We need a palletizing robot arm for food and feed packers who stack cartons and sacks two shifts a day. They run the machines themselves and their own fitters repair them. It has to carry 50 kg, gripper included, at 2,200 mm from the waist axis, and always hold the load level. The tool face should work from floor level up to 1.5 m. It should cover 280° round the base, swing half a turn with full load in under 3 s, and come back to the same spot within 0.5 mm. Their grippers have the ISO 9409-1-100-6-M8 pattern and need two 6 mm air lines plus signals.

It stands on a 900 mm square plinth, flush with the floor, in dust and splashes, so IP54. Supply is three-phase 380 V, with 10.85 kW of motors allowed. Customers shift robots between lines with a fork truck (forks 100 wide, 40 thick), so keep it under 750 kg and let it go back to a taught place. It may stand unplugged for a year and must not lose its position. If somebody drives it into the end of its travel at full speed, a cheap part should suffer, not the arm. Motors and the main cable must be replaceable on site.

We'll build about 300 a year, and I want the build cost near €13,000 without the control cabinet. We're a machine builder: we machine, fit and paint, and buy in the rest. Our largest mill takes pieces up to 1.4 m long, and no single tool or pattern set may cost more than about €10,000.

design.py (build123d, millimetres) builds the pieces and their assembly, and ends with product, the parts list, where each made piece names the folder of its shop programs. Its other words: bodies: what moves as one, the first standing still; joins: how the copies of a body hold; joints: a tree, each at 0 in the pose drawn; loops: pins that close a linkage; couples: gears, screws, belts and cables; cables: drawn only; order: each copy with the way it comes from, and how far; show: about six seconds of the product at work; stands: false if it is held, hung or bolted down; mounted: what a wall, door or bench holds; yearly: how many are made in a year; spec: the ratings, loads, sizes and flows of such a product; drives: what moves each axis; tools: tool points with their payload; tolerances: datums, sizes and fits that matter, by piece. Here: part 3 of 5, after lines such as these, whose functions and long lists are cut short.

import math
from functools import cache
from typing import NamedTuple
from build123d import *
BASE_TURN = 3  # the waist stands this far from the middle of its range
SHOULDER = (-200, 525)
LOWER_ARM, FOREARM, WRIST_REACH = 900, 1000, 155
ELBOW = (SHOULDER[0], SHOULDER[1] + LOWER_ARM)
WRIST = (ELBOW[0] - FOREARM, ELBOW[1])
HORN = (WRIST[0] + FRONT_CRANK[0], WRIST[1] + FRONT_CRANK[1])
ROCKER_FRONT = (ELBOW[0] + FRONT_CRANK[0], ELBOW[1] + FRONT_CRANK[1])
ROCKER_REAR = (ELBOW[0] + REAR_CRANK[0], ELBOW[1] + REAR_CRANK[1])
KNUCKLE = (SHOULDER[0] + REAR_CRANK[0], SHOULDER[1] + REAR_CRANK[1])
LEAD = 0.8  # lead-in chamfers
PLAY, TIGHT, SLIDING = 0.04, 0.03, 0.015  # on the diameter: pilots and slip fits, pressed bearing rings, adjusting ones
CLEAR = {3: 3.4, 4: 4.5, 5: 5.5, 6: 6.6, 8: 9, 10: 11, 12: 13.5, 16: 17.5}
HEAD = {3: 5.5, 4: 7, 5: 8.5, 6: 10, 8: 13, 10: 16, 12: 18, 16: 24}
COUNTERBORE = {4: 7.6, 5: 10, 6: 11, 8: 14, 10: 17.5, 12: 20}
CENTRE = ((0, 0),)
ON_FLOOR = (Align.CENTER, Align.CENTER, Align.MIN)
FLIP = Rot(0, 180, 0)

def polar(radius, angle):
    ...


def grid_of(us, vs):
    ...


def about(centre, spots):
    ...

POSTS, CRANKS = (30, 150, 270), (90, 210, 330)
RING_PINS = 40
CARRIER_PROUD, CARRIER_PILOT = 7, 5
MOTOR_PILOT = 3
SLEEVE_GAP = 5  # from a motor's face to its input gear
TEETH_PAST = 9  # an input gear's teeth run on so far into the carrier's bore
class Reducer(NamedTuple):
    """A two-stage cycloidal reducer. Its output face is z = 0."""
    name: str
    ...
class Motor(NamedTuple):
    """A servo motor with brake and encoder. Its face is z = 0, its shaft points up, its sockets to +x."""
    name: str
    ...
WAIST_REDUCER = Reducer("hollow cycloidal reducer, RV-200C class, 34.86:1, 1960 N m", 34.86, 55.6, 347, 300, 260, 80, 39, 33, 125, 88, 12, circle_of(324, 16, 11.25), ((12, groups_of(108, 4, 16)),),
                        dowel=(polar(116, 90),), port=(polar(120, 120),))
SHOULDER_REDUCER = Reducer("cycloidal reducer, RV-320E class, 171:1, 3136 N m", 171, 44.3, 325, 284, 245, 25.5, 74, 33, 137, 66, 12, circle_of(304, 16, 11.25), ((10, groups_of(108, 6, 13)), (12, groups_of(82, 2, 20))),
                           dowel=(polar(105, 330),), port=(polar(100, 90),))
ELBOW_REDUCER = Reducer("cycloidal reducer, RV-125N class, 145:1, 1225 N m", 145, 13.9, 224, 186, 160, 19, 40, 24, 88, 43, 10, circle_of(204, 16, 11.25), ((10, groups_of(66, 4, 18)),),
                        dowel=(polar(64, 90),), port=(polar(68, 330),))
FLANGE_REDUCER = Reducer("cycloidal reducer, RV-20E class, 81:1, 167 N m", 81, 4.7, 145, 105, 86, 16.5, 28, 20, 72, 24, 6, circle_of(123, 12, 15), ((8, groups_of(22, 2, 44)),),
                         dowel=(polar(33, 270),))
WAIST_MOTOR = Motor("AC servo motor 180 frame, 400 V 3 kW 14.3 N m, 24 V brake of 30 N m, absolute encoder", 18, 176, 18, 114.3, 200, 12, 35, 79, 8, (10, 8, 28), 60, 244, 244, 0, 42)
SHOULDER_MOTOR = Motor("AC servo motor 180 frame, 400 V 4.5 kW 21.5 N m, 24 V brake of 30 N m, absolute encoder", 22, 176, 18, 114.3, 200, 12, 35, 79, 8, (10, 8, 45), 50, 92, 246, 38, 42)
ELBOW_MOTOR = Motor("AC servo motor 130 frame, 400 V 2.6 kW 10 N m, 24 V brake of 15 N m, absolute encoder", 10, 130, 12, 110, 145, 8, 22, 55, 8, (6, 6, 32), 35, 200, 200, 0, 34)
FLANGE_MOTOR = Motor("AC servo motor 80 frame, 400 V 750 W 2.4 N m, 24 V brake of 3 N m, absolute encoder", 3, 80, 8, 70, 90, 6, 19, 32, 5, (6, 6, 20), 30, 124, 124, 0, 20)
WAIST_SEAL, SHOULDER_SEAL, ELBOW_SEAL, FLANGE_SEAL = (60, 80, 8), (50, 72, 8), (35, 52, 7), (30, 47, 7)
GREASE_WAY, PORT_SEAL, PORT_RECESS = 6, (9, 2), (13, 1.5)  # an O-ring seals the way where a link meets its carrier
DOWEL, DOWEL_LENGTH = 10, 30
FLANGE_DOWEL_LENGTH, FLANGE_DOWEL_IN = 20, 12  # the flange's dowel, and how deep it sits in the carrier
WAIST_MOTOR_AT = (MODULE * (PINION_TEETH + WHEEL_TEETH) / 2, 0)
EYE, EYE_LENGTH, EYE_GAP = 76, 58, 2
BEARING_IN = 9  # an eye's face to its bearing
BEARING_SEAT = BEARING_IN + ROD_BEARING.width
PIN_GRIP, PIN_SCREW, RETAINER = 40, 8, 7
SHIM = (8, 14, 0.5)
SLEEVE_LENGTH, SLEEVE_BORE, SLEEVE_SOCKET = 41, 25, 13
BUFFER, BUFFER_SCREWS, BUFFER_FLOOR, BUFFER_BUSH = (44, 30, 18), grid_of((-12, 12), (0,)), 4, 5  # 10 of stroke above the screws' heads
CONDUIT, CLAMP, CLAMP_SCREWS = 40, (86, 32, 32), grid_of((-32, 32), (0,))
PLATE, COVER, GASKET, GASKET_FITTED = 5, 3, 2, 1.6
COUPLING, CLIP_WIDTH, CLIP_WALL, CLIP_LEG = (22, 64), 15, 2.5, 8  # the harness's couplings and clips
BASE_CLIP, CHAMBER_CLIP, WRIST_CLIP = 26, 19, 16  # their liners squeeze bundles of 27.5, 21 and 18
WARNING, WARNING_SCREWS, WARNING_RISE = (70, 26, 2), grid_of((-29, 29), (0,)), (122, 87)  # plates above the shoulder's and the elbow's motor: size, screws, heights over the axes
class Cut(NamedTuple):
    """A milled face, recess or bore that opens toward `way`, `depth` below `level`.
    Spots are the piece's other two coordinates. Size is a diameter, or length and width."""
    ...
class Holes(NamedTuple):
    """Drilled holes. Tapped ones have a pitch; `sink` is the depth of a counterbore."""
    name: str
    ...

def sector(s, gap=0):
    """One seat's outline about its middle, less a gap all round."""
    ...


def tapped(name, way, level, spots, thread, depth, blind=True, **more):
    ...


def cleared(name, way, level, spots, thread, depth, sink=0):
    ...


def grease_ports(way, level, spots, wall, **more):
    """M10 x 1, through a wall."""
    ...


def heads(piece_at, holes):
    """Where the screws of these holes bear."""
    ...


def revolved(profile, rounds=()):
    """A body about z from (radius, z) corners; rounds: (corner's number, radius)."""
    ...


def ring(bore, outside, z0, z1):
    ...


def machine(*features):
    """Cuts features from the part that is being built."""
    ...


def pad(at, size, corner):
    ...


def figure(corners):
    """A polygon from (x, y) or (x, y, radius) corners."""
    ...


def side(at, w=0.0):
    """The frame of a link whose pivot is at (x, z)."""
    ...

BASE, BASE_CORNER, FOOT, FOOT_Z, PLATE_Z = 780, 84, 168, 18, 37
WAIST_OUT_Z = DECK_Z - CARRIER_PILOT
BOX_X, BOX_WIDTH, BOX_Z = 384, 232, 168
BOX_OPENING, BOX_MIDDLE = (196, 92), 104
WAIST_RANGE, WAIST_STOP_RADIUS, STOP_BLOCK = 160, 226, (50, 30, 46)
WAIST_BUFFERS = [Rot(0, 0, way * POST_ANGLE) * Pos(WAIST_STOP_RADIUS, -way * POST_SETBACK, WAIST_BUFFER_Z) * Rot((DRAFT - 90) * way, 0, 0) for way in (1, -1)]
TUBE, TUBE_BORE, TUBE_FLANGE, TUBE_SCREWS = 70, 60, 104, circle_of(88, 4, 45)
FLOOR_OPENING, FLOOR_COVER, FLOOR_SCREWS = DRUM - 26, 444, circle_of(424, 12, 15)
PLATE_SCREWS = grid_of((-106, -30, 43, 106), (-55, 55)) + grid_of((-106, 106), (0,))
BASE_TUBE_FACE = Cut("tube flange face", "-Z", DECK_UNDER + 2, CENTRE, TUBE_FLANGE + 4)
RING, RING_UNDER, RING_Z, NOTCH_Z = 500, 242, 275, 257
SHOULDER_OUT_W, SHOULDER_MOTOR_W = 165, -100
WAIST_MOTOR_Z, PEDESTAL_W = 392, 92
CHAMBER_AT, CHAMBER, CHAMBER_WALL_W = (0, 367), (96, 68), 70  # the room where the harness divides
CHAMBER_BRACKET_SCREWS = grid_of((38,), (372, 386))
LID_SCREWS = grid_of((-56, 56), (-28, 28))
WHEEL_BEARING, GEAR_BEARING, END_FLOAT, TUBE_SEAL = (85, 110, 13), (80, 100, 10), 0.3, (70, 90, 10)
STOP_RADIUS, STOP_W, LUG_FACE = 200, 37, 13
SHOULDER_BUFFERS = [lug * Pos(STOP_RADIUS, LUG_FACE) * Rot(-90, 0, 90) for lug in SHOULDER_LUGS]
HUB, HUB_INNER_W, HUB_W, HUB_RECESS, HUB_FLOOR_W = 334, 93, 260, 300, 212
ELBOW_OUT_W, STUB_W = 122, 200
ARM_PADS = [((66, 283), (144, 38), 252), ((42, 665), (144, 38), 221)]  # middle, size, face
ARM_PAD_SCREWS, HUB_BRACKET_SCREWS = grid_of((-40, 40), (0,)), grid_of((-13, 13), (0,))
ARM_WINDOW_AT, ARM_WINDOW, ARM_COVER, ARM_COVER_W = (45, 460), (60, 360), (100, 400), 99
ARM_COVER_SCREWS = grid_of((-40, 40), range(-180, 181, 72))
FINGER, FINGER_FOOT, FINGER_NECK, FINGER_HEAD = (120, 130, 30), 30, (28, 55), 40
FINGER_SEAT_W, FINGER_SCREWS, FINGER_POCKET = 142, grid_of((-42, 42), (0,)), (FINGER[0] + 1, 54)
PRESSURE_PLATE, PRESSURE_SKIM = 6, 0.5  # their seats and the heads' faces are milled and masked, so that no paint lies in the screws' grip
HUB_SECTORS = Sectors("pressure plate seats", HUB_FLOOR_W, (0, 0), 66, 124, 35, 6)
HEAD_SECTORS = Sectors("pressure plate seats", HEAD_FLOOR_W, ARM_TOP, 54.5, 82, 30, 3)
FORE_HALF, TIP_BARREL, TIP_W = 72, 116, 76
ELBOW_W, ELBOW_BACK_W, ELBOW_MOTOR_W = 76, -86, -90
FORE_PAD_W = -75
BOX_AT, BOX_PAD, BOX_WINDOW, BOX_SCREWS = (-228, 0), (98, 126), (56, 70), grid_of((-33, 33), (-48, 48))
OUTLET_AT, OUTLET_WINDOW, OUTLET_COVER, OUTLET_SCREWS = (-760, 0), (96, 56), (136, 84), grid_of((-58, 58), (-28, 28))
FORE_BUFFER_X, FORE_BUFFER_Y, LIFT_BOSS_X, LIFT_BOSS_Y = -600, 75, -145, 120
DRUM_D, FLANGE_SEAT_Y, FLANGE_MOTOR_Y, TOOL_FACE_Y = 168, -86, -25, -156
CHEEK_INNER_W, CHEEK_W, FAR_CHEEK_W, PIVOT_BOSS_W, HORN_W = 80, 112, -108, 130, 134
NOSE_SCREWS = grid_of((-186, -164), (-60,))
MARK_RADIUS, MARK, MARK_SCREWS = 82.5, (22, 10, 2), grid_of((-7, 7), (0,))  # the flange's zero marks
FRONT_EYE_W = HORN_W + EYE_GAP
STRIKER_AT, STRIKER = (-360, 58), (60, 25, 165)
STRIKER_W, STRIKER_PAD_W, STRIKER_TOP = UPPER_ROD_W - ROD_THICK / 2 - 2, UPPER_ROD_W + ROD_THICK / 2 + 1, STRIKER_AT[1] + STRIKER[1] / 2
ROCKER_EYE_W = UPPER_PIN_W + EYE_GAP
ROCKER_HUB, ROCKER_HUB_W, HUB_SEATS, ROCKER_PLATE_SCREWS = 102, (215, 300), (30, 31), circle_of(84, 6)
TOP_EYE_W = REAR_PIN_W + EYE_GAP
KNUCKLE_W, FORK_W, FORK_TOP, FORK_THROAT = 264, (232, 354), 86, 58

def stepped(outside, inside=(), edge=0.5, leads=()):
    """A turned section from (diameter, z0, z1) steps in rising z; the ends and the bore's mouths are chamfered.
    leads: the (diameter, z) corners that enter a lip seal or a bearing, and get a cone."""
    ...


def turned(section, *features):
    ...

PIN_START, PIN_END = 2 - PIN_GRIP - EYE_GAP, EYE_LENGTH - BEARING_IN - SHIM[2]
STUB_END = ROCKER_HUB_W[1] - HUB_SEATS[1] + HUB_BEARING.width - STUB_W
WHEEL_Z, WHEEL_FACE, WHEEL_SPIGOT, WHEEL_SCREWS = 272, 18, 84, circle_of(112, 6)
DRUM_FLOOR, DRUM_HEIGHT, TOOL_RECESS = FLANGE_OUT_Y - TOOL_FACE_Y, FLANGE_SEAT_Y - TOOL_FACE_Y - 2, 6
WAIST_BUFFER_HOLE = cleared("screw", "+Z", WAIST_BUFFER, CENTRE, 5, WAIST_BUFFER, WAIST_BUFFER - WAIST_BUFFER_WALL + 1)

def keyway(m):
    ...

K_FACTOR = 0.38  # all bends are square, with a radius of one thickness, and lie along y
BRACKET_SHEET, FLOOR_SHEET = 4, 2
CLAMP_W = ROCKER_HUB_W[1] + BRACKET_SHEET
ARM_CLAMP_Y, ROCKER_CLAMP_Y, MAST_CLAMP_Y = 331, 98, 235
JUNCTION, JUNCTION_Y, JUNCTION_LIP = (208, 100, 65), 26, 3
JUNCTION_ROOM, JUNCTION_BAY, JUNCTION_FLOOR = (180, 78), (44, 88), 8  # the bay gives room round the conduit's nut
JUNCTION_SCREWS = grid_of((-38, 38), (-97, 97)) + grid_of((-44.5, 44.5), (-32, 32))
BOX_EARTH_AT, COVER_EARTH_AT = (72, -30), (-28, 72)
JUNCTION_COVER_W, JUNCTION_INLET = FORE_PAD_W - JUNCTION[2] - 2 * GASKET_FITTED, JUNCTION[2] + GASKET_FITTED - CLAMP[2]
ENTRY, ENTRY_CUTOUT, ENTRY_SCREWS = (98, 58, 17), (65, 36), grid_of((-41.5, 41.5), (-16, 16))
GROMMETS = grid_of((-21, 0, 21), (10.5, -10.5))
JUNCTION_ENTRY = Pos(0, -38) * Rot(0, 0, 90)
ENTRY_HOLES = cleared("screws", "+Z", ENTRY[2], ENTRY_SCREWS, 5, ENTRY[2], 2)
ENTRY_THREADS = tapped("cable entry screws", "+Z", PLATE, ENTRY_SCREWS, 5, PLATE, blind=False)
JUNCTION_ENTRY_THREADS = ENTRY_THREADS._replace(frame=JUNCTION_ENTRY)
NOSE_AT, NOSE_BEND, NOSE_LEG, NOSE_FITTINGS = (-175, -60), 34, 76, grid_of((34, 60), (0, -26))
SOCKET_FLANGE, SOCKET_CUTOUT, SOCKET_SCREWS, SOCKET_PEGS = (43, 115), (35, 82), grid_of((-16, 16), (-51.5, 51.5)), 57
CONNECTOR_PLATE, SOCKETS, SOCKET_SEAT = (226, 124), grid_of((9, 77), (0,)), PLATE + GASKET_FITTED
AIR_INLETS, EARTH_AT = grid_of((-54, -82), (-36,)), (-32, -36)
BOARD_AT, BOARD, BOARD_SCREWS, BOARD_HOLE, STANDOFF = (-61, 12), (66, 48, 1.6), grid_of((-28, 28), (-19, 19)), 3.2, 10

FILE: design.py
BATTERY, CELL, BATTERY_PLUG_AT = (60, 29, 28), (26, 50), (0, -19.6)  # 8.5 Ah keeps four encoders for over two years
HATCH, HATCH_OPENING, HATCH_SCREWS = (80, 74), (68, 50), grid_of((-30, 30), (-31, 31))  # the battery comes out with it
LID = (125, 90)


def allowance(t):
    return math.pi / 2 * (1 + K_FACTOR) * t


def setback(t):
    """How far a bend's outside corner lies beyond its line in the flat."""
    return 2 * t - allowance(t) / 2


def folded(flat, t, bends=(), *features):
    """A flat blank, bent along (x, angle) lines."""
    def strip(x0, x1):
        return (flat & Pos((x0 + x1) / 2, 0) * Face.make_rect(abs(x1 - x0), 2000)).faces()

    solids = []
    for way in (1, -1):
        place, start = Location(), 0
        for x, angle in sorted((b for b in bends if b[0] * way > 0), key=lambda b: abs(b[0])):
            begin, end = x - way * allowance(t) / 2, x + way * allowance(t) / 2
            centre = (begin, 0, 2 * t if angle > 0 else -t)
            solids += [Solid.extrude(face, (0, 0, t)).moved(place) for face in strip(start, begin)]
            for span in (face.bounding_box() for face in strip(begin + 0.1 * way, end - 0.1 * way)):
                edge = Face.make_rect(span.size.Y, t, Plane((begin, span.center().Y, t / 2), (0, 1, 0), (1, 0, 0)))
                solids.append(Solid.revolve(edge, 90, Axis(centre, (0, -way * angle, 0))).moved(place))
            place, start = place * Pos(centre) * Rot(0, -way * angle, 0) * Pos(-end, 0, -centre[2]), end
        solids += [Solid.extrude(face, (0, 0, t)).moved(place) for face in strip(start, way * 1000)]
    with BuildPart() as piece:
        add(solids)
        machine(*features)
    return piece.part


def pierce(spots, across):
    """Cuts holes in the sketch that is being built."""
    with Locations(*spots):
        Circle(across / 2, mode=Mode.SUBTRACT)


def cover_flat(size, screws, corner=8, opening=None, screw=5):
    with BuildSketch() as flat:
        RectangleRounded(*size, corner)
        pierce(screws, CLEAR[screw])
        if opening:
            RectangleRounded(*opening, 3 if opening == ENTRY_CUTOUT else corner, mode=Mode.SUBTRACT)
    return flat.sketch


PRESSURE_SEAT = Cut("seat", "-Z", PRESSURE_SKIM, ((-7, 0),), (80, 160))


def pressure_plate_holes(seats, r):
    """For the screws over one of the carrier's posts."""
    frame = Pos(-seats.middle, 0) * Rot(0, 0, -POSTS[0])
    return [cleared("screws", "+Z", PRESSURE_PLATE, spots[:len(spots) // len(POSTS)], size, PRESSURE_PLATE, PRESSURE_SKIM)._replace(frame=frame) for size, spots in r.output]


def pressure_plate_flat(seats, r):
    with BuildSketch() as flat:
        add(sector(seats, gap=0.5))
        for holes in pressure_plate_holes(seats, r):
            with Locations(holes.frame):
                pierce(holes.spots, holes.d)
    return flat.sketch


def hub_plate_flat():
    return pressure_plate_flat(HUB_SECTORS, SHOULDER_REDUCER)


def elbow_plate_flat():
    return pressure_plate_flat(HEAD_SECTORS, ELBOW_REDUCER)


HUB_BRACKET_WEB, HUB_BRACKET_RISE = 52, CLAMP_W - HUB_FLOOR_W
HUB_BRACKET_BENDS = [(HUB_BRACKET_WEB - setback(PLATE), 90), (HUB_BRACKET_WEB + HUB_BRACKET_RISE - 3 * setback(PLATE), 90)]
HUB_BRACKET_HOLES = cleared("clamp screws", "+Z", HUB_BRACKET_RISE, CLAMP_SCREWS, 6, PLATE)
ARM_BRACKET_WEB, ARM_BRACKET_RISE = 26, CLAMP_W - ARM_PADS[0][2]
ARM_BRACKET_BENDS = [(ARM_BRACKET_WEB - setback(BRACKET_SHEET), 90), (ARM_BRACKET_WEB + ARM_BRACKET_RISE - 3 * setback(BRACKET_SHEET), -90)]
ARM_BRACKET_HOLES = cleared("clamp screws", "+Z", ARM_BRACKET_RISE, tuple((ARM_CLAMP_Y - ARM_PADS[0][0][1], ARM_PADS[0][0][0] + u) for u, _ in CLAMP_SCREWS), 6, BRACKET_SHEET)
JUNCTION_HOLES = cleared("box screws", "+Z", JUNCTION_FLOOR, tuple((v - JUNCTION_Y, u) for u, v in BOX_SCREWS), 6, JUNCTION_FLOOR)
JUNCTION_EARTH_THREAD = tapped("earth screw", "+Z", JUNCTION_FLOOR, (BOX_EARTH_AT,), 5, JUNCTION_FLOOR, blind=False)

JUNCTION_CUTS = [Cut("room", "+Z", JUNCTION[2], CENTRE, JUNCTION_ROOM, JUNCTION[2] - JUNCTION_FLOOR),
                 Cut("bay", "+Z", JUNCTION[2], (((JUNCTION_ROOM[0] - JUNCTION_BAY[0]) / 2, 0),), JUNCTION_BAY, JUNCTION[2] - JUNCTION_FLOOR),
                 Cut("window", "+Z", JUNCTION_FLOOR, ((-JUNCTION_Y, 0),), BOX_WINDOW[::-1], JUNCTION_FLOOR + 0.5, corner=12),
                 JUNCTION_HOLES, JUNCTION_EARTH_THREAD,
                 tapped("cover screws", "+Z", JUNCTION[2], tuple((v, u) for u, v in JUNCTION_SCREWS), 5, 12),
                 Cut("conduit fitting hole", "+X", JUNCTION[0] / 2, ((0, JUNCTION_INLET),), CONDUIT + 0.5, (JUNCTION[0] - JUNCTION_ROOM[0]) / 2 + 1)]
NOSE_BENDS = [(NOSE_BEND - setback(BRACKET_SHEET), 90)]
CONNECTOR_PLATE_THREADS = tapped("socket and hatch screws", "+Z", PLATE, sum((about(at, SOCKET_SCREWS) for at in SOCKETS), about(BOARD_AT, HATCH_SCREWS)), 4, PLATE, blind=False)
# the harness's lower clip stands on the connector plate, and comes out of the base with it
HARNESS_BRACKET, HARNESS_BRACKET_AT, HARNESS_BRACKET_DROP, HARNESS_BRACKET_SCREWS = (160, 26), (43, 0), 35, grid_of((-18, 6), (0,))
HARNESS_BRACKET_BENDS = [(HARNESS_BRACKET_DROP - setback(PLATE), 90)]
HARNESS_BRACKET_HOLE = cleared("clip screw", "-X", HARNESS_BRACKET_DROP - PLATE, ((0, HARNESS_BRACKET[0] - 12),), 6, PLATE)
HARNESS_BRACKET_THREADS = tapped("clip bracket screws", "+Z", PLATE, about(HARNESS_BRACKET_AT, [(v, -u) for u, v in HARNESS_BRACKET_SCREWS]), 5, PLATE, blind=False)
# the upper one stands in the turntable's chamber, in line with the conduit; its bracket's origin is the lower screw
CHAMBER_BRACKET, CHAMBER_BRACKET_AT = (29, 18), CHAMBER_BRACKET_SCREWS[0]
CHAMBER_BRACKET_DROP = CHAMBER_BRACKET_AT[1] - CHAMBER_AT[1] + CHAMBER_CLIP / 2 + CLIP_WALL + BRACKET_SHEET
CHAMBER_BRACKET_BENDS = [(CHAMBER_BRACKET_DROP - setback(BRACKET_SHEET), 90)]
CHAMBER_BRACKET_HOLES = [cleared("screws", "+Z", BRACKET_SHEET, tuple((CHAMBER_BRACKET_AT[1] - z, 0) for _, z in CHAMBER_BRACKET_SCREWS), 5, BRACKET_SHEET),
                         cleared("clip screw", "-X", CHAMBER_BRACKET_DROP - BRACKET_SHEET, ((CHAMBER_BRACKET_AT[0] - CHAMBER_CLIP / 2 - CLIP_LEG, 20),), 6, BRACKET_SHEET)]
HATCH_THREADS = tapped("stand-offs", "+Z", BRACKET_SHEET, BOARD_SCREWS, 3, BRACKET_SHEET, blind=False)


def hub_bracket_flat():
    (first, _), (second, _) = HUB_BRACKET_BENDS
    middle = second - setback(PLATE) + HUB_BRACKET_WEB
    half = [(-21, 29, 4), (first + 24, 29), (second - 24, 19), (middle + CLAMP[0] / 2, 19, 4)]
    with BuildSketch() as flat:
        add(figure([*half, *((x, -y, *r) for x, y, *r in reversed(half))]))
        pierce(HUB_BRACKET_SCREWS, CLEAR[6])
        pierce(about((middle, 0), HUB_BRACKET_SCREWS), 12)  # for screw and driver
    return flat.sketch


def arm_bracket_flat():
    (first, _), (second, _) = ARM_BRACKET_BENDS
    near, far = ARM_PADS[0][0][0] - CLAMP[0] / 2, ARM_PADS[0][0][0] + CLAMP[0] / 2
    with BuildSketch() as flat:
        add(figure([(-16, -58, 4), (first + 14, -58), (second - 14, near), (second + 40, near, 4), (second + 40, far, 4), (second - 14, far), (first + 14, 58), (-16, 58, 4)]))
        pierce([(v, u) for u, v in ARM_PAD_SCREWS], CLEAR[6])
    return flat.sketch


def rocker_plate_flat():
    top = ROCKER_CLAMP_Y + CLAMP[1] / 2
    with BuildSketch() as flat:
        Circle(ROCKER_HUB / 2)
        add(figure([(ROCKER_HUB / 2, 0), (ROCKER_HUB / 2, top, 6), (-46, top, 4), (-46, 88, 6), (-92, 78, 6), polar(ROCKER_HUB / 2, 205)]))
        pierce(ROCKER_PLATE_SCREWS, CLEAR[5])
        pierce(about((0, ROCKER_CLAMP_Y), CLAMP_SCREWS), CLEAR[6])
    return flat.sketch


def junction_cover_flat():
    clamp = MAST_CLAMP_Y - JUNCTION_Y
    with BuildSketch() as flat:
        add(pad((24, clamp / 2), (32, clamp), 3))  # the mast for the conduit's last clamp
        add(pad((0, clamp), CLAMP[:2], 3))
        RectangleRounded(JUNCTION[1] + 2 * JUNCTION_LIP, JUNCTION[0], 3)
        pierce(about((0, clamp), CLAMP_SCREWS), CLEAR[6])
        pierce(JUNCTION_SCREWS, CLEAR[5])
        with Locations(JUNCTION_ENTRY):
            RectangleRounded(*ENTRY_CUTOUT, 3, mode=Mode.SUBTRACT)
    return flat.sketch


def nose_bracket_flat():
    bend = NOSE_BENDS[0][0]
    leg = bend - setback(BRACKET_SHEET)
    with BuildSketch() as flat:
        add(figure([(-20, -12, 3), (bend - 14, -40), (leg + NOSE_LEG, -40, 3), (leg + NOSE_LEG, 14, 3), (-20, 14, 3)]))
        pierce([(NOSE_AT[0] - x, y - NOSE_AT[1]) for x, y in NOSE_SCREWS], CLEAR[5])
        pierce(about((leg, 0), NOSE_FITTINGS), 12.3)
    return flat.sketch


def harness_bracket_flat():
    (length, width), top = HARNESS_BRACKET, HARNESS_BRACKET_SCREWS[0][0] - 10
    end = HARNESS_BRACKET_BENDS[0][0] - setback(PLATE) + length
    with BuildSketch() as flat:
        add(pad(((top + end) / 2, 0), (end - top, width), 4))
        pierce(HARNESS_BRACKET_SCREWS, CLEAR[5])
    return flat.sketch


def chamber_bracket_flat():
    """Its leg reaches sideways, behind the conduit's nut."""
    (length, width), top = CHAMBER_BRACKET, CHAMBER_BRACKET_HOLES[0].spots[1][0] - 7
    end, reach = CHAMBER_BRACKET_BENDS[0][0] - setback(BRACKET_SHEET) + length, CHAMBER_BRACKET_HOLES[1].spots[0][0] + width / 2
    with BuildSketch() as flat:
        add(figure([(top, -width / 2, 3), (end, -width / 2, 3), (end, reach, 3), (end - width, reach, 3), (end - width, width / 2, 2), (top, width / 2, 3)]))
    return flat.sketch


def connector_plate_flat():
    with BuildSketch() as flat:
        add(cover_flat(CONNECTOR_PLATE, PLATE_SCREWS, corner=6))
        pierce(AIR_INLETS, 12.3)
        with Locations(*SOCKETS):
            RectangleRounded(*SOCKET_CUTOUT, 2, mode=Mode.SUBTRACT)
        add(pad(BOARD_AT, HATCH_OPENING, 2), mode=Mode.SUBTRACT)
    return flat.sketch


def battery_hatch_flat():
    return cover_flat(HATCH, HATCH_SCREWS, corner=2, screw=4)


def chamber_lid_flat():
    return cover_flat(LID, LID_SCREWS, opening=ENTRY_CUTOUT)


def arm_cover_flat():
    return cover_flat(ARM_COVER, ARM_COVER_SCREWS, corner=20)


def outlet_cover_flat():
    return cover_flat(OUTLET_COVER, OUTLET_SCREWS, corner=10, opening=ENTRY_CUTOUT)


def floor_cover_flat(opening=0):
    with BuildSketch() as flat:
        Circle(FLOOR_COVER / 2)
        pierce(FLOOR_SCREWS, CLEAR[5])
        if opening:
            pierce(CENTRE, opening)
    return flat.sketch


def floor_gasket_flat():
    return floor_cover_flat(FLOOR_OPENING)


def connector_gasket_flat():
    return cover_flat(CONNECTOR_PLATE, PLATE_SCREWS, corner=6, opening=BOX_OPENING)


def socket_gasket_flat():
    return cover_flat(SOCKET_FLANGE, SOCKET_SCREWS, corner=3, opening=SOCKET_CUTOUT, screw=4)


def hatch_gasket_flat():
    return cover_flat(HATCH, HATCH_SCREWS, corner=2, opening=HATCH_OPENING, screw=4)


def junction_gasket_flat():
    return cover_flat((JUNCTION[1], JUNCTION[0]), JUNCTION_SCREWS, corner=3, opening=JUNCTION_ROOM[::-1])


def forearm_gasket_flat():
    return cover_flat(BOX_PAD, BOX_SCREWS, corner=10, opening=BOX_WINDOW, screw=6)


def lid_gasket_flat():
    return cover_flat(LID, LID_SCREWS, opening=CHAMBER)


def outlet_gasket_flat():
    return cover_flat(OUTLET_COVER, OUTLET_SCREWS, corner=10, opening=OUTLET_WINDOW)


def arm_gasket_flat():
    return cover_flat(ARM_COVER, ARM_COVER_SCREWS, corner=20, opening=ARM_WINDOW)


def zero_mark_flat():
    with BuildSketch() as flat:
        RectangleRounded(*MARK[:2], 1)
        add(figure([(-1.5, MARK[1] / 2), (0, 1), (1.5, MARK[1] / 2)]), mode=Mode.SUBTRACT)
        pierce(MARK_SCREWS, CLEAR[3])
    return flat.sketch


def make_zero_mark():
    return folded(zero_mark_flat(), MARK[2])


def warning_plate_flat():
    """Printed with the pose in which the motor may come out"""
    return cover_flat(WARNING[:2], WARNING_SCREWS, corner=3, screw=3)


def make_warning_plate():
    return folded(warning_plate_flat(), WARNING[2])


def make_hub_bracket():
    return folded(hub_bracket_flat(), PLATE, HUB_BRACKET_BENDS, HUB_BRACKET_HOLES)


def make_arm_bracket():
    return folded(arm_bracket_flat(), BRACKET_SHEET, ARM_BRACKET_BENDS, ARM_BRACKET_HOLES)


def make_rocker_plate():
    return folded(rocker_plate_flat(), BRACKET_SHEET)


def make_junction_box():
    with BuildPart() as box:
        Box(*JUNCTION, align=ON_FLOOR)
        machine(*JUNCTION_CUTS)
    return box.part


def make_junction_cover():
    return folded(junction_cover_flat(), PLATE, (), JUNCTION_ENTRY_THREADS)


def make_nose_bracket():
    return folded(nose_bracket_flat(), BRACKET_SHEET, NOSE_BENDS)


def make_harness_bracket():
    return folded(harness_bracket_flat(), PLATE, HARNESS_BRACKET_BENDS, HARNESS_BRACKET_HOLE)


def make_chamber_bracket():
    return folded(chamber_bracket_flat(), BRACKET_SHEET, CHAMBER_BRACKET_BENDS, *CHAMBER_BRACKET_HOLES)


def make_connector_plate():
    return folded(connector_plate_flat(), PLATE, (), CONNECTOR_PLATE_THREADS, HARNESS_BRACKET_THREADS)


def make_battery_hatch():
    return folded(battery_hatch_flat(), BRACKET_SHEET, (), HATCH_THREADS)


def make_chamber_lid():
    return folded(chamber_lid_flat(), PLATE, (), ENTRY_THREADS)


def make_arm_cover():
    return folded(arm_cover_flat(), COVER)


def make_outlet_cover():
    return folded(outlet_cover_flat(), PLATE, (), ENTRY_THREADS)


def make_floor_cover():
    return folded(floor_cover_flat(), FLOOR_SHEET)


def make_floor_gasket():
    return folded(floor_gasket_flat(), GASKET)


def make_connector_gasket():
    return folded(connector_gasket_flat(), GASKET)


def make_socket_gasket():
    return folded(socket_gasket_flat(), GASKET)


def make_hatch_gasket():
    return folded(hatch_gasket_flat(), GASKET)


def make_junction_gasket():
    return folded(junction_gasket_flat(), GASKET)


def make_forearm_gasket():
    return folded(forearm_gasket_flat(), GASKET)


def make_lid_gasket():
    return folded(lid_gasket_flat(), GASKET)


def make_outlet_gasket():
    return folded(outlet_gasket_flat(), GASKET)


def make_arm_gasket():
    return folded(arm_gasket_flat(), GASKET)


def make_hub_pressure_plate():
    return folded(hub_plate_flat(), PRESSURE_PLATE, (), PRESSURE_SEAT, *pressure_plate_holes(HUB_SECTORS, SHOULDER_REDUCER))


def make_elbow_pressure_plate():
    return folded(elbow_plate_flat(), PRESSURE_PLATE, (), PRESSURE_SEAT, *pressure_plate_holes(HEAD_SECTORS, ELBOW_REDUCER))


def make_battery_board():
    """Feeds the four absolute encoders while the cabinet is off"""
    with BuildPart() as board:
        with BuildSketch():
            Rectangle(*BOARD[:2])
            pierce(BOARD_SCREWS, BOARD_HOLE)
        extrude(amount=BOARD[2])
    return board.part


# ---------------------------------------------------------------- bought reducers; spur teeth are drawn as pitch circles
O_RING, O_RING_GROOVE, O_RING_IN = 2.4, (3.3, 1.9), 4.5


def ball_races(r):
    return [Solid.make_torus(r.pin_circle - r.gap / 2, r.ball / 2 + 0.1).moved(Pos(0, 0, z)) for z in r.rows]


def case_holes(r):
    return cleared("case screws", "+Z", -r.nose, r.screws, r.screw, r.rim, r.screw + 1)._replace(counterbore=HEAD[r.screw] + 1)


FLANGE_DRAIN = grease_ports("+Z", 0, CENTRE, FLANGE_REDUCER.front)  # reached through the tool flange's bore


def carrier_threads(r):
    return [tapped("output screws", "+Z", 0, spots, thread, 2 * thread + 1, blind=False) for thread, spots in r.output] + [FLANGE_DRAIN] * (r is FLANGE_REDUCER)


def make_reducer_case(r):
    body, flange, pilot, groove = r.body / 2, r.flange / 2, (r.body - PLAY) / 2, -r.seat - O_RING_IN
    with BuildPart() as case:
        add(revolved([(r.pin_circle, -CARRIER_PROUD), (body, -CARRIER_PROUD), (body, -r.nose), (flange, -r.nose), (flange, -r.seat), (pilot, -r.seat),
                      (pilot, LEAD - r.stack), (pilot - LEAD, -r.stack), (r.pin_circle, -r.stack)]))
        add([*ball_races(r), ring(r.body - 2 * O_RING_GROOVE[1], r.body, groove - O_RING_GROOVE[0] / 2, groove + O_RING_GROOVE[0] / 2)], mode=Mode.SUBTRACT)
        with BuildSketch(Plane.XY.offset(1 - r.back)):
            with PolarLocations(r.pin_circle, RING_PINS):
                Circle(r.pin_circle / 28)
        extrude(amount=r.back - r.front - 2)
        machine(case_holes(r))
    return case.part


def make_reducer_carrier(r):
    hollow = r.bore > TUBE
    with BuildPart() as carrier:
        add(turned(stepped([(r.carrier - PLAY, -r.front, 0)], [(r.bore, -r.front, -11), (TUBE_SEAL[1], -11, 0)] if hollow else ())))
        with BuildSketch(Plane.XY.offset(-r.back)):
            with Locations(*[polar(r.crank_radius, angle) for angle in POSTS]):
                Circle(r.cam)
        extrude(amount=r.back - r.front)
        add(ring(r.bore, r.carrier, -r.stack, -r.back))
        add(ball_races(r), mode=Mode.SUBTRACT)
        with Locations(*[polar(r.crank_radius, angle) for angle in CRANKS]):
            add(ring(0, 2 * r.journal + 0.1, -r.stack, -r.front / 2), mode=Mode.SUBTRACT)
        machine(*carrier_threads(r), Holes("dowel hole", "+Z", 0, r.dowel, DOWEL, FLANGE_DOWEL_IN if r is FLANGE_REDUCER else DOWEL_LENGTH / 2))
        if r.port:
            machine(Holes("grease way", "+Z", 0, r.port, GREASE_WAY, r.front))
        if hollow:
            _, outside, width = GEAR_BEARING
            machine(Cut("gear bearing seat", "-Z", -r.stack, CENTRE, outside, width, fit=True), Cut("inner ring relief", "-Z", width - r.stack, CENTRE, outside - 6, 2))
    return carrier.part


def make_ball_row(r):
    track = r.pin_circle - r.gap / 2
    with BuildPart() as row:
        add(ring(2 * track - r.gap / 3, 2 * track + r.gap / 3, -r.ball / 6, r.ball / 6))
        with PolarLocations(track, 20):
            Sphere(r.ball / 2)
    return row.part


def make_cycloid_disc(r):
    """One lobe fewer than the case has pins."""
    def rim(t):
        x, y = r.pin_circle * math.cos(t) - r.throw * math.cos(RING_PINS * t), r.pin_circle * math.sin(t) - r.throw * math.sin(RING_PINS * t)
        out = Vector(r.pin_circle * math.cos(t) - RING_PINS * r.throw * math.cos(RING_PINS * t), r.pin_circle * math.sin(t) - RING_PINS * r.throw * math.sin(RING_PINS * t))
        return Vector(x, y) - out.normalized() * (r.pin_circle / 28 + 0.2)

    lobes = RING_PINS - 1
    with BuildPart() as disc:
        with BuildSketch():
            with BuildLine():
                for lobe in range(lobes):
                    Spline(*[rim(2 * math.pi * (lobe + k / 10) / lobes) for k in range(11)])
            make_face()
            pierce(CENTRE, r.bore + 2 * r.throw)
            pierce([polar(r.crank_radius, angle) for angle in CRANKS], 2 * r.cam + 0.1)
            pierce([polar(r.crank_radius, angle) for angle in POSTS], 2 * (r.cam + r.throw) + 1)
        extrude(amount=r.disc / 2, both=True)
    return disc.part


def disc_levels(r):
    return -r.front - 1 - r.disc / 2, -r.back + 1 + r.disc / 2


def make_crankshaft(r):
    """With its planet gear, and its two eccentrics drawn over their needle rollers."""
    with BuildPart() as crank:
        add(ring(0, 2 * r.journal, -r.length, -r.front / 2 - 0.1))
        add(ring(0, 2 * (r.crank_radius - r.sun) - 0.3, -r.length, r.gear - r.length))
        for way, z in zip((1, -1), disc_levels(r)):
            with Locations((way * r.throw, 0, z)):
                Cylinder(r.cam, r.disc)
    return crank.part


def make_input_gear(r, m, span):
    """On the motor's shaft; it ends in its teeth, which slide in between the planets. span: from the motor's face to the reducer's output face."""
    teeth, tip = span - r.length - 1, span - r.stack + TEETH_PAST
    with BuildPart() as gear:
        add(turned(stepped([(m.sleeve, SLEEVE_GAP, teeth), (2 * r.sun - 0.3, teeth, tip)],
                           [(m.shaft, SLEEVE_GAP, m.shaft_length), (CLEAR[m.shaft_screw], m.shaft_length, tip)], 0.3, [(m.sleeve, teeth)])))
        add(keyway(m), mode=Mode.SUBTRACT)
    return gear.part


CENTRE_GEAR_THREADS = tapped("wheel screws", "+Z", 0, WHEEL_SCREWS, 8, 11, blind=False)
GEAR_BEARING_Z = WAIST_OUT_Z + WAIST_REDUCER.stack - GEAR_BEARING[2]


def make_centre_gear():
    """The waist reducer's hollow input gear; the wheel sits on z = 0."""
    bore, _, width = GEAR_BEARING
    foot = GEAR_BEARING_Z - WHEEL_Z
    skirt, shoulder = foot - 12, foot + width
    return turned(stepped([(bore - 1, skirt, foot), (bore, foot, shoulder), (bore + 6, shoulder, shoulder + 1.5), (2 * WAIST_REDUCER.sun - 0.3, shoulder + 1.5, -11),
                           (132, -11, 0), (WHEEL_SPIGOT - PLAY, 0, 3)], [(TUBE + 4, skirt, 3)]), CENTRE_GEAR_THREADS)


def make_o_ring(r):
    with BuildPart() as o_ring:
        Torus((r.body - O_RING_GROOVE[1]) / 2, O_RING / 2)
    return o_ring.part


# ---------------------------------------------------------------- bought motors
def motor_bearing_size(m):
    return m.shaft + 1, round(1.9 * m.shaft), round(0.4 * m.shaft)


def motor_bearing_levels(m):
    width = motor_bearing_size(m)[2]
    return -4 - width, -round(0.76 * m.whole) - width


def make_motor_frame(m):
    body, notch = m.frame - 4, m.bolt_circle / math.sqrt(8) - HEAD[m.screw] / 2 - 2
    (bore, seat, width), (front, rear) = motor_bearing_size(m), motor_bearing_levels(m)
    with BuildPart() as frame:
        with BuildSketch():
            RectangleRounded(m.frame, m.frame, m.frame / 12)
            pierce(m.screws, CLEAR[m.screw])
        extrude(amount=-m.plate)
        add(turned(stepped([(m.pilot - PLAY, -1, MOTOR_PILOT)])))
        with BuildSketch(Plane.XY.offset(-m.plate)):
            Rectangle(body, body)
            with GridLocations(2 * notch + 60, 2 * notch + 60, 2, 2):
                RectangleRounded(60, 60, HEAD[m.screw] / 2, mode=Mode.SUBTRACT)
            with PolarLocations(body / 2, 4):  # cooling grooves
                with GridLocations(1, 0.42 * m.frame, 1, 2):
                    Rectangle(m.frame / 25, m.frame / 25, mode=Mode.SUBTRACT)
        extrude(amount=m.plate - m.square)
        if m.cap:
            add(turned(stepped([(0.6 * m.frame + 8, -m.whole, -m.length), (body - 10, -m.length, 4 - m.square)], edge=4)))
            with BuildSketch(Plane.XY.offset(-m.square)):
                with PolarLocations(body / 2 - 8, 8):
                    Rectangle(16, 22)
            extrude(amount=m.square - m.length + 10)
            # the long rib with its lifting hole
            with BuildSketch(Plane.YZ.offset(body / 2)):
                add(pad((-47, -(m.square + m.length) / 2), (24, m.length - m.square), 1))
            extrude(amount=-26)
            with Locations(Plane.YZ.offset(body / 2) * Pos(-47, 52 - m.length)):
                Hole(4, 12)
            # the hump that leads the windings' wires to the power socket
            for z, rise, breadth in ((m.power_at[2], 0.35, 0.9), (-m.square - 16, 0.35, 0.9), (8 - m.square, 0.05, 0.6)):
                with BuildSketch(Plane.XY.offset(z)):
                    add(pad((body / 2 - 4, 0), (2 * rise * m.socket + 6, breadth * m.socket), 4))
            loft(ruled=True)
        with Locations(m.power_at):
            Box(0.7 * m.socket, 0.8 * m.socket, 0.9 * m.socket)
        with Locations(m.signal_at):
            Box(12, 0.8 * m.socket, 0.8 * m.socket)
        rooms = [(0.52 * m.frame, 2.5 - m.whole, rear), (seat, rear, rear + width), (0.8 * m.frame, rear + width, front), (seat, front, front + width), (bore + 1, front + width, MOTOR_PILOT)]
        add([ring(0, *room) for room in rooms], mode=Mode.SUBTRACT)
    return frame.part


def stator_span(m):
    return -0.58 * m.whole, motor_bearing_levels(m)[0] - 3


def make_motor_stator(m):
    (z0, z1), end = stator_span(m), 0.08 * m.frame
    bore, coil, back = 0.23 * m.frame, 0.36 * m.frame, 0.4 * m.frame
    with BuildPart() as stator:
        add(revolved([(bore + 3, z0), (coil, z0), (coil, z0 + end), (back, z0 + end), (back, z1 - end), (coil, z1 - end), (coil, z1), (bore + 3, z1),
                      (bore + 3, z1 - end), (bore, z1 - end), (bore, z0 + end), (bore + 3, z0 + end)]))
        with PolarLocations(bore, 12):
            Box(5, m.frame / 40, 2 * m.whole, mode=Mode.SUBTRACT)
    return stator.part


def make_key(m):
    """Drawn where it lies in its motor's shaft; the keyway ends at z = 0."""
    width, height, length = m.key
    with BuildPart() as key:
        with BuildSketch(Plane.YZ.offset(m.shaft / 2 - 0.6 * height)):
            with Locations((0, -1 - length / 2)):
                SlotOverall(length, width, rotation=90)
        extrude(amount=height)
    return key.part


def shaft_thread(m):
    return tapped("gear screw", "+Z", m.shaft_length, CENTRE, m.shaft_screw, 3 * m.shaft_screw, blind=False)


def make_motor_rotor(m):
    (z0, z1), end, journal = stator_span(m), 0.08 * m.frame, m.shaft + 0.95
    rear = motor_bearing_levels(m)[1]
    with BuildPart() as rotor:
        add(turned(stepped([(9, 8 - m.whole, rear), (journal, rear, z0 + end), (0.46 * m.frame - 1.4, z0 + end, z1 - end), (journal, z1 - end, MOTOR_PILOT), (m.shaft - 0.01, MOTOR_PILOT, m.shaft_length)]), shaft_thread(m)))
        add(make_key(m).moved(Pos(0, 0, m.keyway_end)), mode=Mode.SUBTRACT)
    return rotor.part


def make_motor_brake(m):
    wall, bore = -round(0.76 * m.whole), m.shaft + 2
    magnet, top = wall + 0.1 * m.whole, wall + 0.15 * m.whole
    return turned(stepped([(0.72 * m.frame, wall, magnet), (0.6 * m.frame, magnet, top - 3), (0.72 * m.frame, top - 3, top)], [(bore, wall, top)]))


def make_motor_encoder(m):
    return ring(9.1, 0.48 * m.frame, 5 - m.whole, motor_bearing_levels(m)[1] - 0.5) + ring(motor_bearing_size(m)[1] - 6, 0.5 * m.frame, motor_bearing_levels(m)[1] - 3, motor_bearing_levels(m)[1])


def make_motor_bearing(m):
    bore, outside, width = motor_bearing_size(m)
    third = (outside - bore) / 3
    with BuildPart() as bearing:
        add(ring(bore, outside, 0, width))
        add([ring(bore + third, outside - third, z, z + 1) for z in (0, width - 1)], mode=Mode.SUBTRACT)
    return bearing.part


def make_power_plug(m):
    with BuildPart() as plug:
        with BuildSketch(Plane.YZ.offset(0.35 * m.socket)):
            RectangleRounded(0.86 * m.socket, 1.1 * m.socket, 3)
        extrude(amount=0.34 * m.socket)
        with BuildSketch(Plane.YZ.offset(0.69 * m.socket)):
            Circle(0.33 * m.socket)
        extrude(amount=0.14 * m.socket)
    return plug.part


def make_signal_plug(m):
    length = (1 if m.cap else 0.6) * m.socket
    with BuildPart() as plug:
        with Locations(Rot(0, 90, 0)):
            add(turned(stepped([(0.6 * m.socket, 6, 6 + length / 2), (0.8 * m.socket, 6 + length / 2, 6 + length)], edge=1.5)))
    return plug.part


# ---------------------------------------------------------------- standard parts
def hexagon(across_flats, z0, z1):
    with BuildPart() as prism:
        with BuildSketch(Plane.XY.offset(z0)):
            RegularPolygon(across_flats / 2, 6, major_radius=False)
        extrude(amount=z1 - z0)
    return prism.part


KEY_SIZE = {3: 2.5, 4: 3, 5: 4, 6: 5, 8: 6, 10: 8, 12: 10, 16: 14}
LOCK_NUT = {12: (15, 2.8), 40: (46, 5)}
FITTING_FLATS, FITTING_HEIGHT, FITTING_THREAD = 50, 34, 20
INSERT_NUT = {5: (8, 4.7, 6.2), 6: (10, 5.2, 7)}


@cache
def make_screw(d, length):
    with BuildPart() as bolt:
        add(turned(stepped([(d, -length, 0), (HEAD[d], 0, d)], edge=d / 20 + 0.1)))
        add(hexagon(KEY_SIZE[d], 0.45 * d, d), mode=Mode.SUBTRACT)
    return bolt.part


@cache
def make_countersunk_screw(length):
    r, head = PIN_SCREW / 2, 2.24 * PIN_SCREW / 2
    with BuildPart() as bolt:
        add(revolved([(0, -length), (r - 0.5, -length), (r, 0.5 - length), (r, r - head), (head, 0), (0, 0)]))
        add(hexagon(5, -3.5, 0), mode=Mode.SUBTRACT)
    return bolt.part


def make_buffer_screw():
    """ISO 7380, M5 x 16."""
    with BuildPart() as bolt:
        with BuildSketch(Plane.XZ):
            with BuildLine():
                Polyline((1.9, 2.75), (0, 2.75), (0, -16), (1.9, -16), (2.5, -15.4), (2.5, 0), (4.75, 0), (4.75, 0.4))
                RadiusArc((4.75, 0.4), (1.9, 2.75), -6)
            make_face()
        revolve(axis=Axis.Z)
        add(hexagon(3, 0.7, 2.75), mode=Mode.SUBTRACT)
    return bolt.part


def make_dowel(length):
    return turned(stepped([(DOWEL + 0.01, 0, length)], edge=1))  # m6


def make_shim(bore, outside, thickness):
    return ring(bore + 0.1, outside, 0, thickness)


def make_buffer_bush():
    return turned(stepped([(7, 0, BUFFER_FLOOR), (9.5, BUFFER_FLOOR, BUFFER_BUSH)], [(5.3, 0, BUFFER_BUSH)], 0.1))


def make_insert_nut(d):
    flats, height, whole = INSERT_NUT[d]
    with BuildPart() as nut:
        add([hexagon(flats, 0, height), revolved([(0, height), (0.47 * flats, height), (0.4 * flats, whole), (0, whole)])])
        Hole(d / 2)
    return nut.part


LUG_HOLE = 5.3  # hole in the palm
LUG_B = 9.5  # palm width
LUG_T = 1.7  # palm thickness
LUG_L = 23  # length overall
LUG_TUBE = 5.5  # tube diameter
LUG_INNER = 3.8  # tube bore
LUG_BARREL = 8  # tube length for the crimp
LUG_MOUTH = (LUG_L - LUG_B / 2, 0, LUG_TUBE / 2)


def make_earth_lug():
    end = LUG_L - LUG_B / 2
    with BuildPart() as lug:
        with BuildSketch():
            Circle(LUG_B / 2)
            with Locations((LUG_B / 4, 0)):
                Rectangle(LUG_B / 2 + 0.2, LUG_B)
            Circle(LUG_HOLE / 2, mode=Mode.SUBTRACT)
        extrude(amount=LUG_T)
        with BuildSketch(Plane.YZ.offset(LUG_B / 2)):  # the flat palm opens into the tube
            with Locations((0, LUG_T / 2)):
                RectangleRounded(LUG_B, LUG_T, 0.2 * LUG_T)
        with BuildSketch(Plane.YZ.offset(end - LUG_BARREL)):
            with Locations((0, LUG_TUBE / 2)):
                RectangleRounded(LUG_TUBE, LUG_TUBE, LUG_TUBE / 2 - 0.02)  # as good as round
        loft()
        with BuildSketch(Plane.YZ.offset(end - LUG_BARREL)):
            with Locations((0, LUG_TUBE / 2)):
                Circle(LUG_TUBE / 2)
        extrude(amount=LUG_BARREL)
        with BuildSketch(Plane.YZ.offset(end)):
            with Locations((0, LUG_TUBE / 2)):
                Circle(LUG_INNER / 2)
        extrude(amount=-LUG_BARREL, mode=Mode.SUBTRACT)
        with Locations((end - LUG_BARREL + 1.3, 0, LUG_TUBE)):
            Cylinder(0.8, LUG_TUBE, mode=Mode.SUBTRACT)  # to see that the wire is home
    return lug.part


STUD_M = 5  # thread, major diameter
STUD_PITCH = 0.8  # thread pitch
STUD_L = 10  # length from the sheet, flange included
STUD_FLANGE = 6.5  # flange diameter
STUD_H = 1  # flange thickness, 0.7 to 1.4
STUD_SPACER = (7, 13, STUD_H)  # round the flange, so that the lug lies on a full face


def make_earth_stud():
    with BuildPart() as stud:
        Cylinder(STUD_FLANGE / 2, STUD_H, align=ON_FLOOR)
        chamfer(stud.edges().group_by(Axis.Z)[-1], 0.25 * STUD_H)
        Cylinder(STUD_M / 2 - 0.33 * STUD_PITCH, 2, align=ON_FLOOR)  # plain neck, where the rolled thread runs out
        with Locations((0, 0, 2)):
            Cylinder(STUD_M / 2, STUD_L - 2, align=ON_FLOOR)  # the thread, at its major diameter
        chamfer(stud.edges().group_by(Axis.Z)[-1], 0.6 * STUD_PITCH)
    return stud.part


def make_tube_grommet():
    """Its ribs grip the cable tube's bore."""
    r = TUBE_BORE / 2
    return revolved([(r - 2.5, -10), (r - 0.5, -10), (r + 0.3, -7), (r, -7), (r + 0.3, -4), (r, -4), (r, 0), (r + 4, 0), (r + 4, 2), (r - 2.5, 2)], [(9, 3)])


def make_face_seal(bore, cord):
    with BuildPart() as o_ring:
        Torus((bore + cord) / 2, cord / 2)
    return o_ring.part


def make_grease_plug():
    with BuildPart() as plug:
        add(turned(stepped([(10, -8, 0)])))
        add(hexagon(5, -4, 0), mode=Mode.SUBTRACT)
    return plug.part


def make_seal(bore, outside, width, lip=0):
    """A rotary shaft seal; its open side faces +z."""
    room = (outside - bore) / 2
    corners = [(0.9, 0), (1, 0.1), (1, 1), (0.75, 1), (0.75, 0.3), (0.4, 0.3), (0.4, 0.9), (0.2, 0.9), (-lip, 0.72), (0.2, 0.28), (0.2, 0)]
    return revolved([(bore / 2 + a * room, b * width) for a, b in corners])


RACE_ANGLE = 16


def make_taper_cup(b):
    flare = b.cup * math.tan(math.radians(RACE_ANGLE))
    return revolved([(b.race + 0.04, 0), (b.outside / 2, 0), (b.outside / 2, b.cup), (b.race + 0.04 + flare, b.cup)], [(1, 1)])


def make_taper_cone(b):
    """The inner ring, with its back at z = width. Cage and rollers are the ring that they sweep"""
    bore, low, high, slope = b.bore / 2, 2.5, b.cup - 0.5, math.tan(math.radians(RACE_ANGLE))
    return revolved([(bore, 0), (bore + 2, 0), (bore + 2, low), (b.race + low * slope, low), (b.race + high * slope, high),
                     (bore + 6.5, high + 2), (bore + 6.5, b.width), (bore, b.width)], [(7, 1)])


def make_ball_bearing_ring(size, outer):
    bore, outside, width = size
    track, wall, ball = (bore + outside) / 4, 0.32 * (outside - bore), 0.144 * (outside - bore)
    with BuildPart() as bearing:
        add(ring(outside - wall, outside, 0, width) if outer else ring(bore, bore + wall, 0, width))
        with Locations((0, 0, width / 2)):
            Torus(track, ball if outer else ball - 0.05, mode=Mode.SUBTRACT if outer else Mode.ADD)  # the row of balls
    return bearing.part


def make_conduit_fitting():
    """Its thread points to -z."""
    with BuildPart() as fitting:
        add(hexagon(FITTING_FLATS, 0, 5))
        add(turned(stepped([(CONDUIT, -FITTING_THREAD, 0), (FITTING_FLATS - 1, 0, FITTING_HEIGHT)], edge=1)))
        add([ring(0, CONDUIT - 6, -FITTING_THREAD, 6), ring(0, CONDUIT, 6, FITTING_HEIGHT)], mode=Mode.SUBTRACT)
    return fitting.part


def make_cable_entry(leads):
    """Frame, gasket and six grommets as one; a grommet without a lead is blank"""
    with BuildPart() as entry:
        extrude(pad((0, 0), ENTRY[:2], 5), ENTRY[2])
        with BuildSketch(Plane.XY.offset(ENTRY[2])):
            with Locations(*GROMMETS):
                RectangleRounded(19, 19, 2)
        extrude(amount=-1, mode=Mode.SUBTRACT)
        with BuildSketch():
            for spot, d in leads:
                with Locations(spot):
                    Circle(d / 2)
        extrude(amount=ENTRY[2], mode=Mode.SUBTRACT)
        machine(ENTRY_HOLES)
    return entry.part

def make_clip(d):
    """Band and liner as one, simplified. Its screw stands at the origin, and the bundle runs along y."""
    r = d / 2 + CLIP_WALL
    with BuildPart() as clip:
        with BuildSketch(Plane.XZ):
            with Locations((CLIP_LEG - 2.5, 0)):
                Rectangle(d / 2 + 2 * CLIP_LEG - 2.5, CLIP_WALL, align=(Align.MAX, Align.MIN))
            with Locations((-d / 2 - CLIP_LEG, r)):
                Circle(r)
                Circle(d / 2, mode=Mode.SUBTRACT)
        extrude(amount=CLIP_WIDTH / 2, both=True)
        Hole(CLEAR[6] / 2)
    return clip.part


def make_coupling():
    """A cable plug locked in its cable socket, along z."""
    d, half = COUPLING[0], COUPLING[1] / 2
    return turned(stepped([(d - 3, -half, 6 - half), (d, 6 - half, -10), (d - 2, -10, -8), (d, -8, 2), (d - 2, 2, 4), (d, 4, half - 6), (d - 3, half - 6, half)], edge=1))


def make_lock_nut(thread):
    flats, height = LOCK_NUT[thread]
    with BuildPart() as nut:
        add(hexagon(flats, 0, height))
        Hole(thread / 2)
    return nut.part


def make_bulkhead(nose):
    """An air union or a signal socket for a 12 hole."""
    with BuildPart() as fitting:
        add(hexagon(15, 0, 5))
        add(turned(stepped([(12, -14, 0), (nose, 0, 15)])))
        Hole(3)
    return fitting.part


def make_union_seal():
    return ring(12, 16, 0, GASKET)


def make_clamp_half(corner):
    """Its back is z = 0, and the conduit runs along y."""
    length, width, height = CLAMP
    with BuildPart() as half:
        Box(length, width, height - 0.3, align=ON_FLOOR)
        fillet(half.edges().filter_by(Axis.Y).group_by(Axis.Z)[0], corner)
        with Locations((0, 0, height)):
            Cylinder(CONDUIT / 2, width, rotation=(90, 0, 0), mode=Mode.SUBTRACT)
        with Locations(*CLAMP_SCREWS):
            add(ring(0, 14, height - 1, height))
            add([ring(0, CLEAR[6], 0, height), ring(0, COUNTERBORE[6], 0, 8)], mode=Mode.SUBTRACT)
    return half.part


def make_base_socket():
    with BuildPart() as socket:
        with BuildSketch():
            RectangleRounded(*SOCKET_FLANGE, 4)
            pierce(SOCKET_SCREWS, CLEAR[4])
        extrude(amount=4)
        extrude(pad((0, 0), (43, 93), 5), 28)
        with Locations((0, -22, 18), (0, 22, 18)):  # pegs for the hood's levers
            Cylinder(3, SOCKET_PEGS, rotation=(0, 90, 0))
        extrude(pad((0, 0), (SOCKET_CUTOUT[0] - 1, SOCKET_CUTOUT[1] - 1), 3), -13 - SOCKET_SEAT)
        extrude(pad((0, 0), (35, 84), 3).moved(Pos(0, 0, 28)), -14, mode=Mode.SUBTRACT)
        with BuildSketch(Plane.XY.offset(28)):
            with GridLocations(7.5, 9, 4, 8):
                Circle(1.25)
        extrude(amount=-14)
    return socket.part


def make_standoff():
    with BuildPart() as standoff:
        add([hexagon(5.5, 0, STANDOFF), ring(0, 3, -BRACKET_SHEET, 0)])
        add(ring(0, 3, STANDOFF - 7, STANDOFF), mode=Mode.SUBTRACT)
    return standoff.part


def make_battery():
    with BuildPart() as battery:
        Box(*BATTERY[:2], BATTERY[2] / 2, align=ON_FLOOR)
        with Locations((0, 0, BATTERY[2] - CELL[0] / 2)):
            Cylinder(CELL[0] / 2, CELL[1], rotation=(0, 90, 0))
        with GridLocations(BATTERY[0] - 5, 1, 2, 1):
            Box(5, BATTERY[1], BATTERY[2] - 2, align=ON_FLOOR)
    return battery.part


# ---------------------------------------------------------------- where things are
def up(z):
    return Pos(0, 0, z)


def spread(frame, spots, z=0.0):
    return [frame * Pos(u, v, z) for u, v in spots]


def copies(piece, locations):
    return [place * piece for place in locations]


AT_BASE, AT_ARM, AT_FOREARM, AT_WRIST = Rot(0, 0, BASE_TURN), side(SHOULDER), side(ELBOW), side(WRIST)
AT_TOOL = Pos(WRIST[0] - WRIST_REACH, 0, WRIST[1] + TOOL_FACE_Y)


class Drive(NamedTuple):
    name: str
    reducer: Reducer
    at: Location
    motor: Motor
    rotor_at: Location
    sockets: float  # the frame's turn about the shaft
    seal: tuple
    housing: str  # the body that carries case and motor
    output: str  # the body that carries the carrier
    turn: float = 0  # of the carrier in its case

    motor_at = property(lambda d: d.rotor_at * Rot(0, 0, d.sockets))
    carrier_at = property(lambda d: d.at * Rot(0, 0, d.turn))
    span = property(lambda d: (d.at.position - d.rotor_at.position).length)
    cranks = property(lambda d: [d.carrier_at * Pos(*polar(d.reducer.crank_radius, a)) * Rot(0, 0, -RING_PINS * d.turn) for a in CRANKS])
    discs = property(lambda d: [d.carrier_at * Pos(*polar(way * d.reducer.throw, -RING_PINS * d.turn), z) * Rot(0, 90 - 90 * way, 0) for way, z in zip((1, -1), disc_levels(d.reducer))])
    partition_at = property(lambda d: d.at * up(-d.reducer.seat - d.reducer.well))
    gear_screw_at = property(lambda d: d.rotor_at * up(d.span - d.reducer.stack + TEETH_PAST))


J1 = Drive("Waist", WAIST_REDUCER, up(WAIST_OUT_Z) * FLIP, WAIST_MOTOR, Pos(*WAIST_MOTOR_AT, WAIST_MOTOR_Z) * Rot(180, 0, 0), -90, WAIST_SEAL, "turntable", "base", -BASE_TURN)
J2 = Drive("Shoulder", SHOULDER_REDUCER, side(SHOULDER, SHOULDER_OUT_W), SHOULDER_MOTOR, side(SHOULDER, SHOULDER_MOTOR_W), 180, SHOULDER_SEAL, "turntable", "lower arm")
J3 = Drive("Elbow", ELBOW_REDUCER, side(ELBOW, ELBOW_OUT_W), ELBOW_MOTOR, side(ELBOW, ELBOW_MOTOR_W), 180, ELBOW_SEAL, "forearm", "lower arm")
J4 = Drive("Flange", FLANGE_REDUCER, AT_TOOL * up(DRUM_FLOOR) * FLIP, FLANGE_MOTOR, AT_TOOL * up(FLANGE_MOTOR_Y - TOOL_FACE_Y) * Rot(180, 0, 0), -90, FLANGE_SEAL, "wrist", "flange")
DRIVES = [J1, J2, J3, J4]

# the five eyes with 32006 bearings, each from its inner face: three on pins with a cap, two in forks
CAPPED_EYES = [side(HORN, FRONT_EYE_W), side(ROCKER_FRONT, ROCKER_EYE_W), side(ROCKER_REAR, TOP_EYE_W)]
FORKED_EYES = [side(KNUCKLE, KNUCKLE_W), side(WRIST, -TIP_W)]
EYES = list(zip(CAPPED_EYES + FORKED_EYES, [EYE_LENGTH] * 4 + [2 * TIP_W]))
EYE_BEARINGS = [place for at, length in EYES for place in (at * up(BEARING_SEAT) * FLIP, at * up(length - BEARING_SEAT))]
EYE_SEALS = [at for at, _ in EYES] + [at * up(length) * FLIP for at, length in EYES[3:]]
RETAINERS = [place for at in CAPPED_EYES for place in (at * up(-EYE_GAP - PIN_GRIP) * FLIP, at * up(EYE_LENGTH - BEARING_IN))]
SLEEVES = [at * up(BEARING_IN) * FLIP for at in FORKED_EYES]
AT_KNUCKLE_PIN, AT_WRIST_PIN, AT_STUB = side(KNUCKLE, FORK_W[1]), side(WRIST, PIVOT_BOSS_W), side(ELBOW, STUB_W)
SHIMS = [*[at * up(PIN_END) for at in CAPPED_EYES], *[at * up(SLEEVE_SOCKET - SHIM[2]) for at in SLEEVES], AT_STUB * up(STUB_END - SHIM[2])]
CAPS = [at * up(EYE_LENGTH) for at in CAPPED_EYES]
HUB_BEARINGS = [side(ELBOW, ROCKER_HUB_W[0] + HUB_SEATS[0]) * FLIP, side(ELBOW, ROCKER_HUB_W[1] - HUB_SEATS[1])]

AT_PLATE = AT_BASE * Plane((BOX_X + GASKET_FITTED, 0, BOX_MIDDLE), (0, 1, 0), (1, 0, 0)).location
AT_HATCH = AT_PLATE * Pos(*BOARD_AT, SOCKET_SEAT)
AT_BOARD = AT_HATCH * up(-STANDOFF) * FLIP
AT_FLOOR = AT_BASE * up(FOOT_Z - GASKET_FITTED) * FLIP
AT_STOP = Pos(-WAIST_STOP_RADIUS, 0, NOTCH_Z) * FLIP
ON_PRESSURE_PLATES = AT_ARM * up(PRESSURE_PLATE - 2 * PRESSURE_SKIM)
AT_FINGER = AT_ARM * Pos(0, STOP_RADIUS - FINGER[2] / 2, FINGER_SEAT_W) * Rot(-90, 0, 0)
AT_TUBE = AT_BASE * up(BASE_TUBE_FACE.level)
AT_LID = side(CHAMBER_AT, SHOULDER_MOTOR_W - GASKET_FITTED) * FLIP
AT_ARM_COVER = AT_ARM * Pos(*ARM_WINDOW_AT, ARM_COVER_W - GASKET_FITTED) * FLIP
AT_OUTLET = AT_FOREARM * Pos(*OUTLET_AT, FORE_PAD_W - GASKET_FITTED) * FLIP
AT_JUNCTION = AT_FOREARM * Plane((BOX_AT[0], JUNCTION_Y, FORE_PAD_W - GASKET_FITTED), (0, 1, 0), (0, 0, -1)).location
AT_JUNCTION_COVER = AT_FOREARM * Pos(BOX_AT[0], JUNCTION_Y, JUNCTION_COVER_W - PLATE)
AT_HUB_BRACKET = side(SHOULDER, HUB_FLOOR_W) * Rot(0, 0, 180)
AT_ARM_BRACKET = AT_ARM * Pos(*ARM_PADS[0][0], ARM_PADS[0][2]) * Rot(0, 0, 90)
AT_ROCKER_PLATE = side(ELBOW, ROCKER_HUB_W[1])
AT_STRIKER = side(ROCKER_FRONT) * Pos(*STRIKER_AT, STRIKER_W)
AT_NOSE = AT_WRIST * Pos(*NOSE_AT, FAR_CHEEK_W) * FLIP
UNDER_COVER = up(-(GASKET + GASKET_FITTED) / 2)
CLAMPS = [side(SHOULDER, CLAMP_W), AT_ARM * Pos(0, ARM_CLAMP_Y, CLAMP_W), AT_FOREARM * Pos(0, ROCKER_CLAMP_Y, CLAMP_W), AT_JUNCTION_COVER * Pos(0, MAST_CLAMP_Y - JUNCTION_Y, PLATE)]
CLAMP_NUTS = [place for at, t in zip(CLAMPS, (PLATE, BRACKET_SHEET, BRACKET_SHEET, PLATE)) for place in spread(at * FLIP, CLAMP_SCREWS, t)]
BUFFERS = [*[AT_BASE * at for at in WAIST_BUFFERS], *SHOULDER_BUFFERS, AT_FOREARM * Pos(FORE_BUFFER_X, FORE_BUFFER_Y) * Rot(-90, 0, 0)]
BUFFER_HEADS = [*[heads(at, WAIST_BUFFER_HOLE)[0] for at in BUFFERS[:2]], *[place for at in BUFFERS[2:] for place in spread(at, BUFFER_SCREWS, BUFFER_BUSH)]]
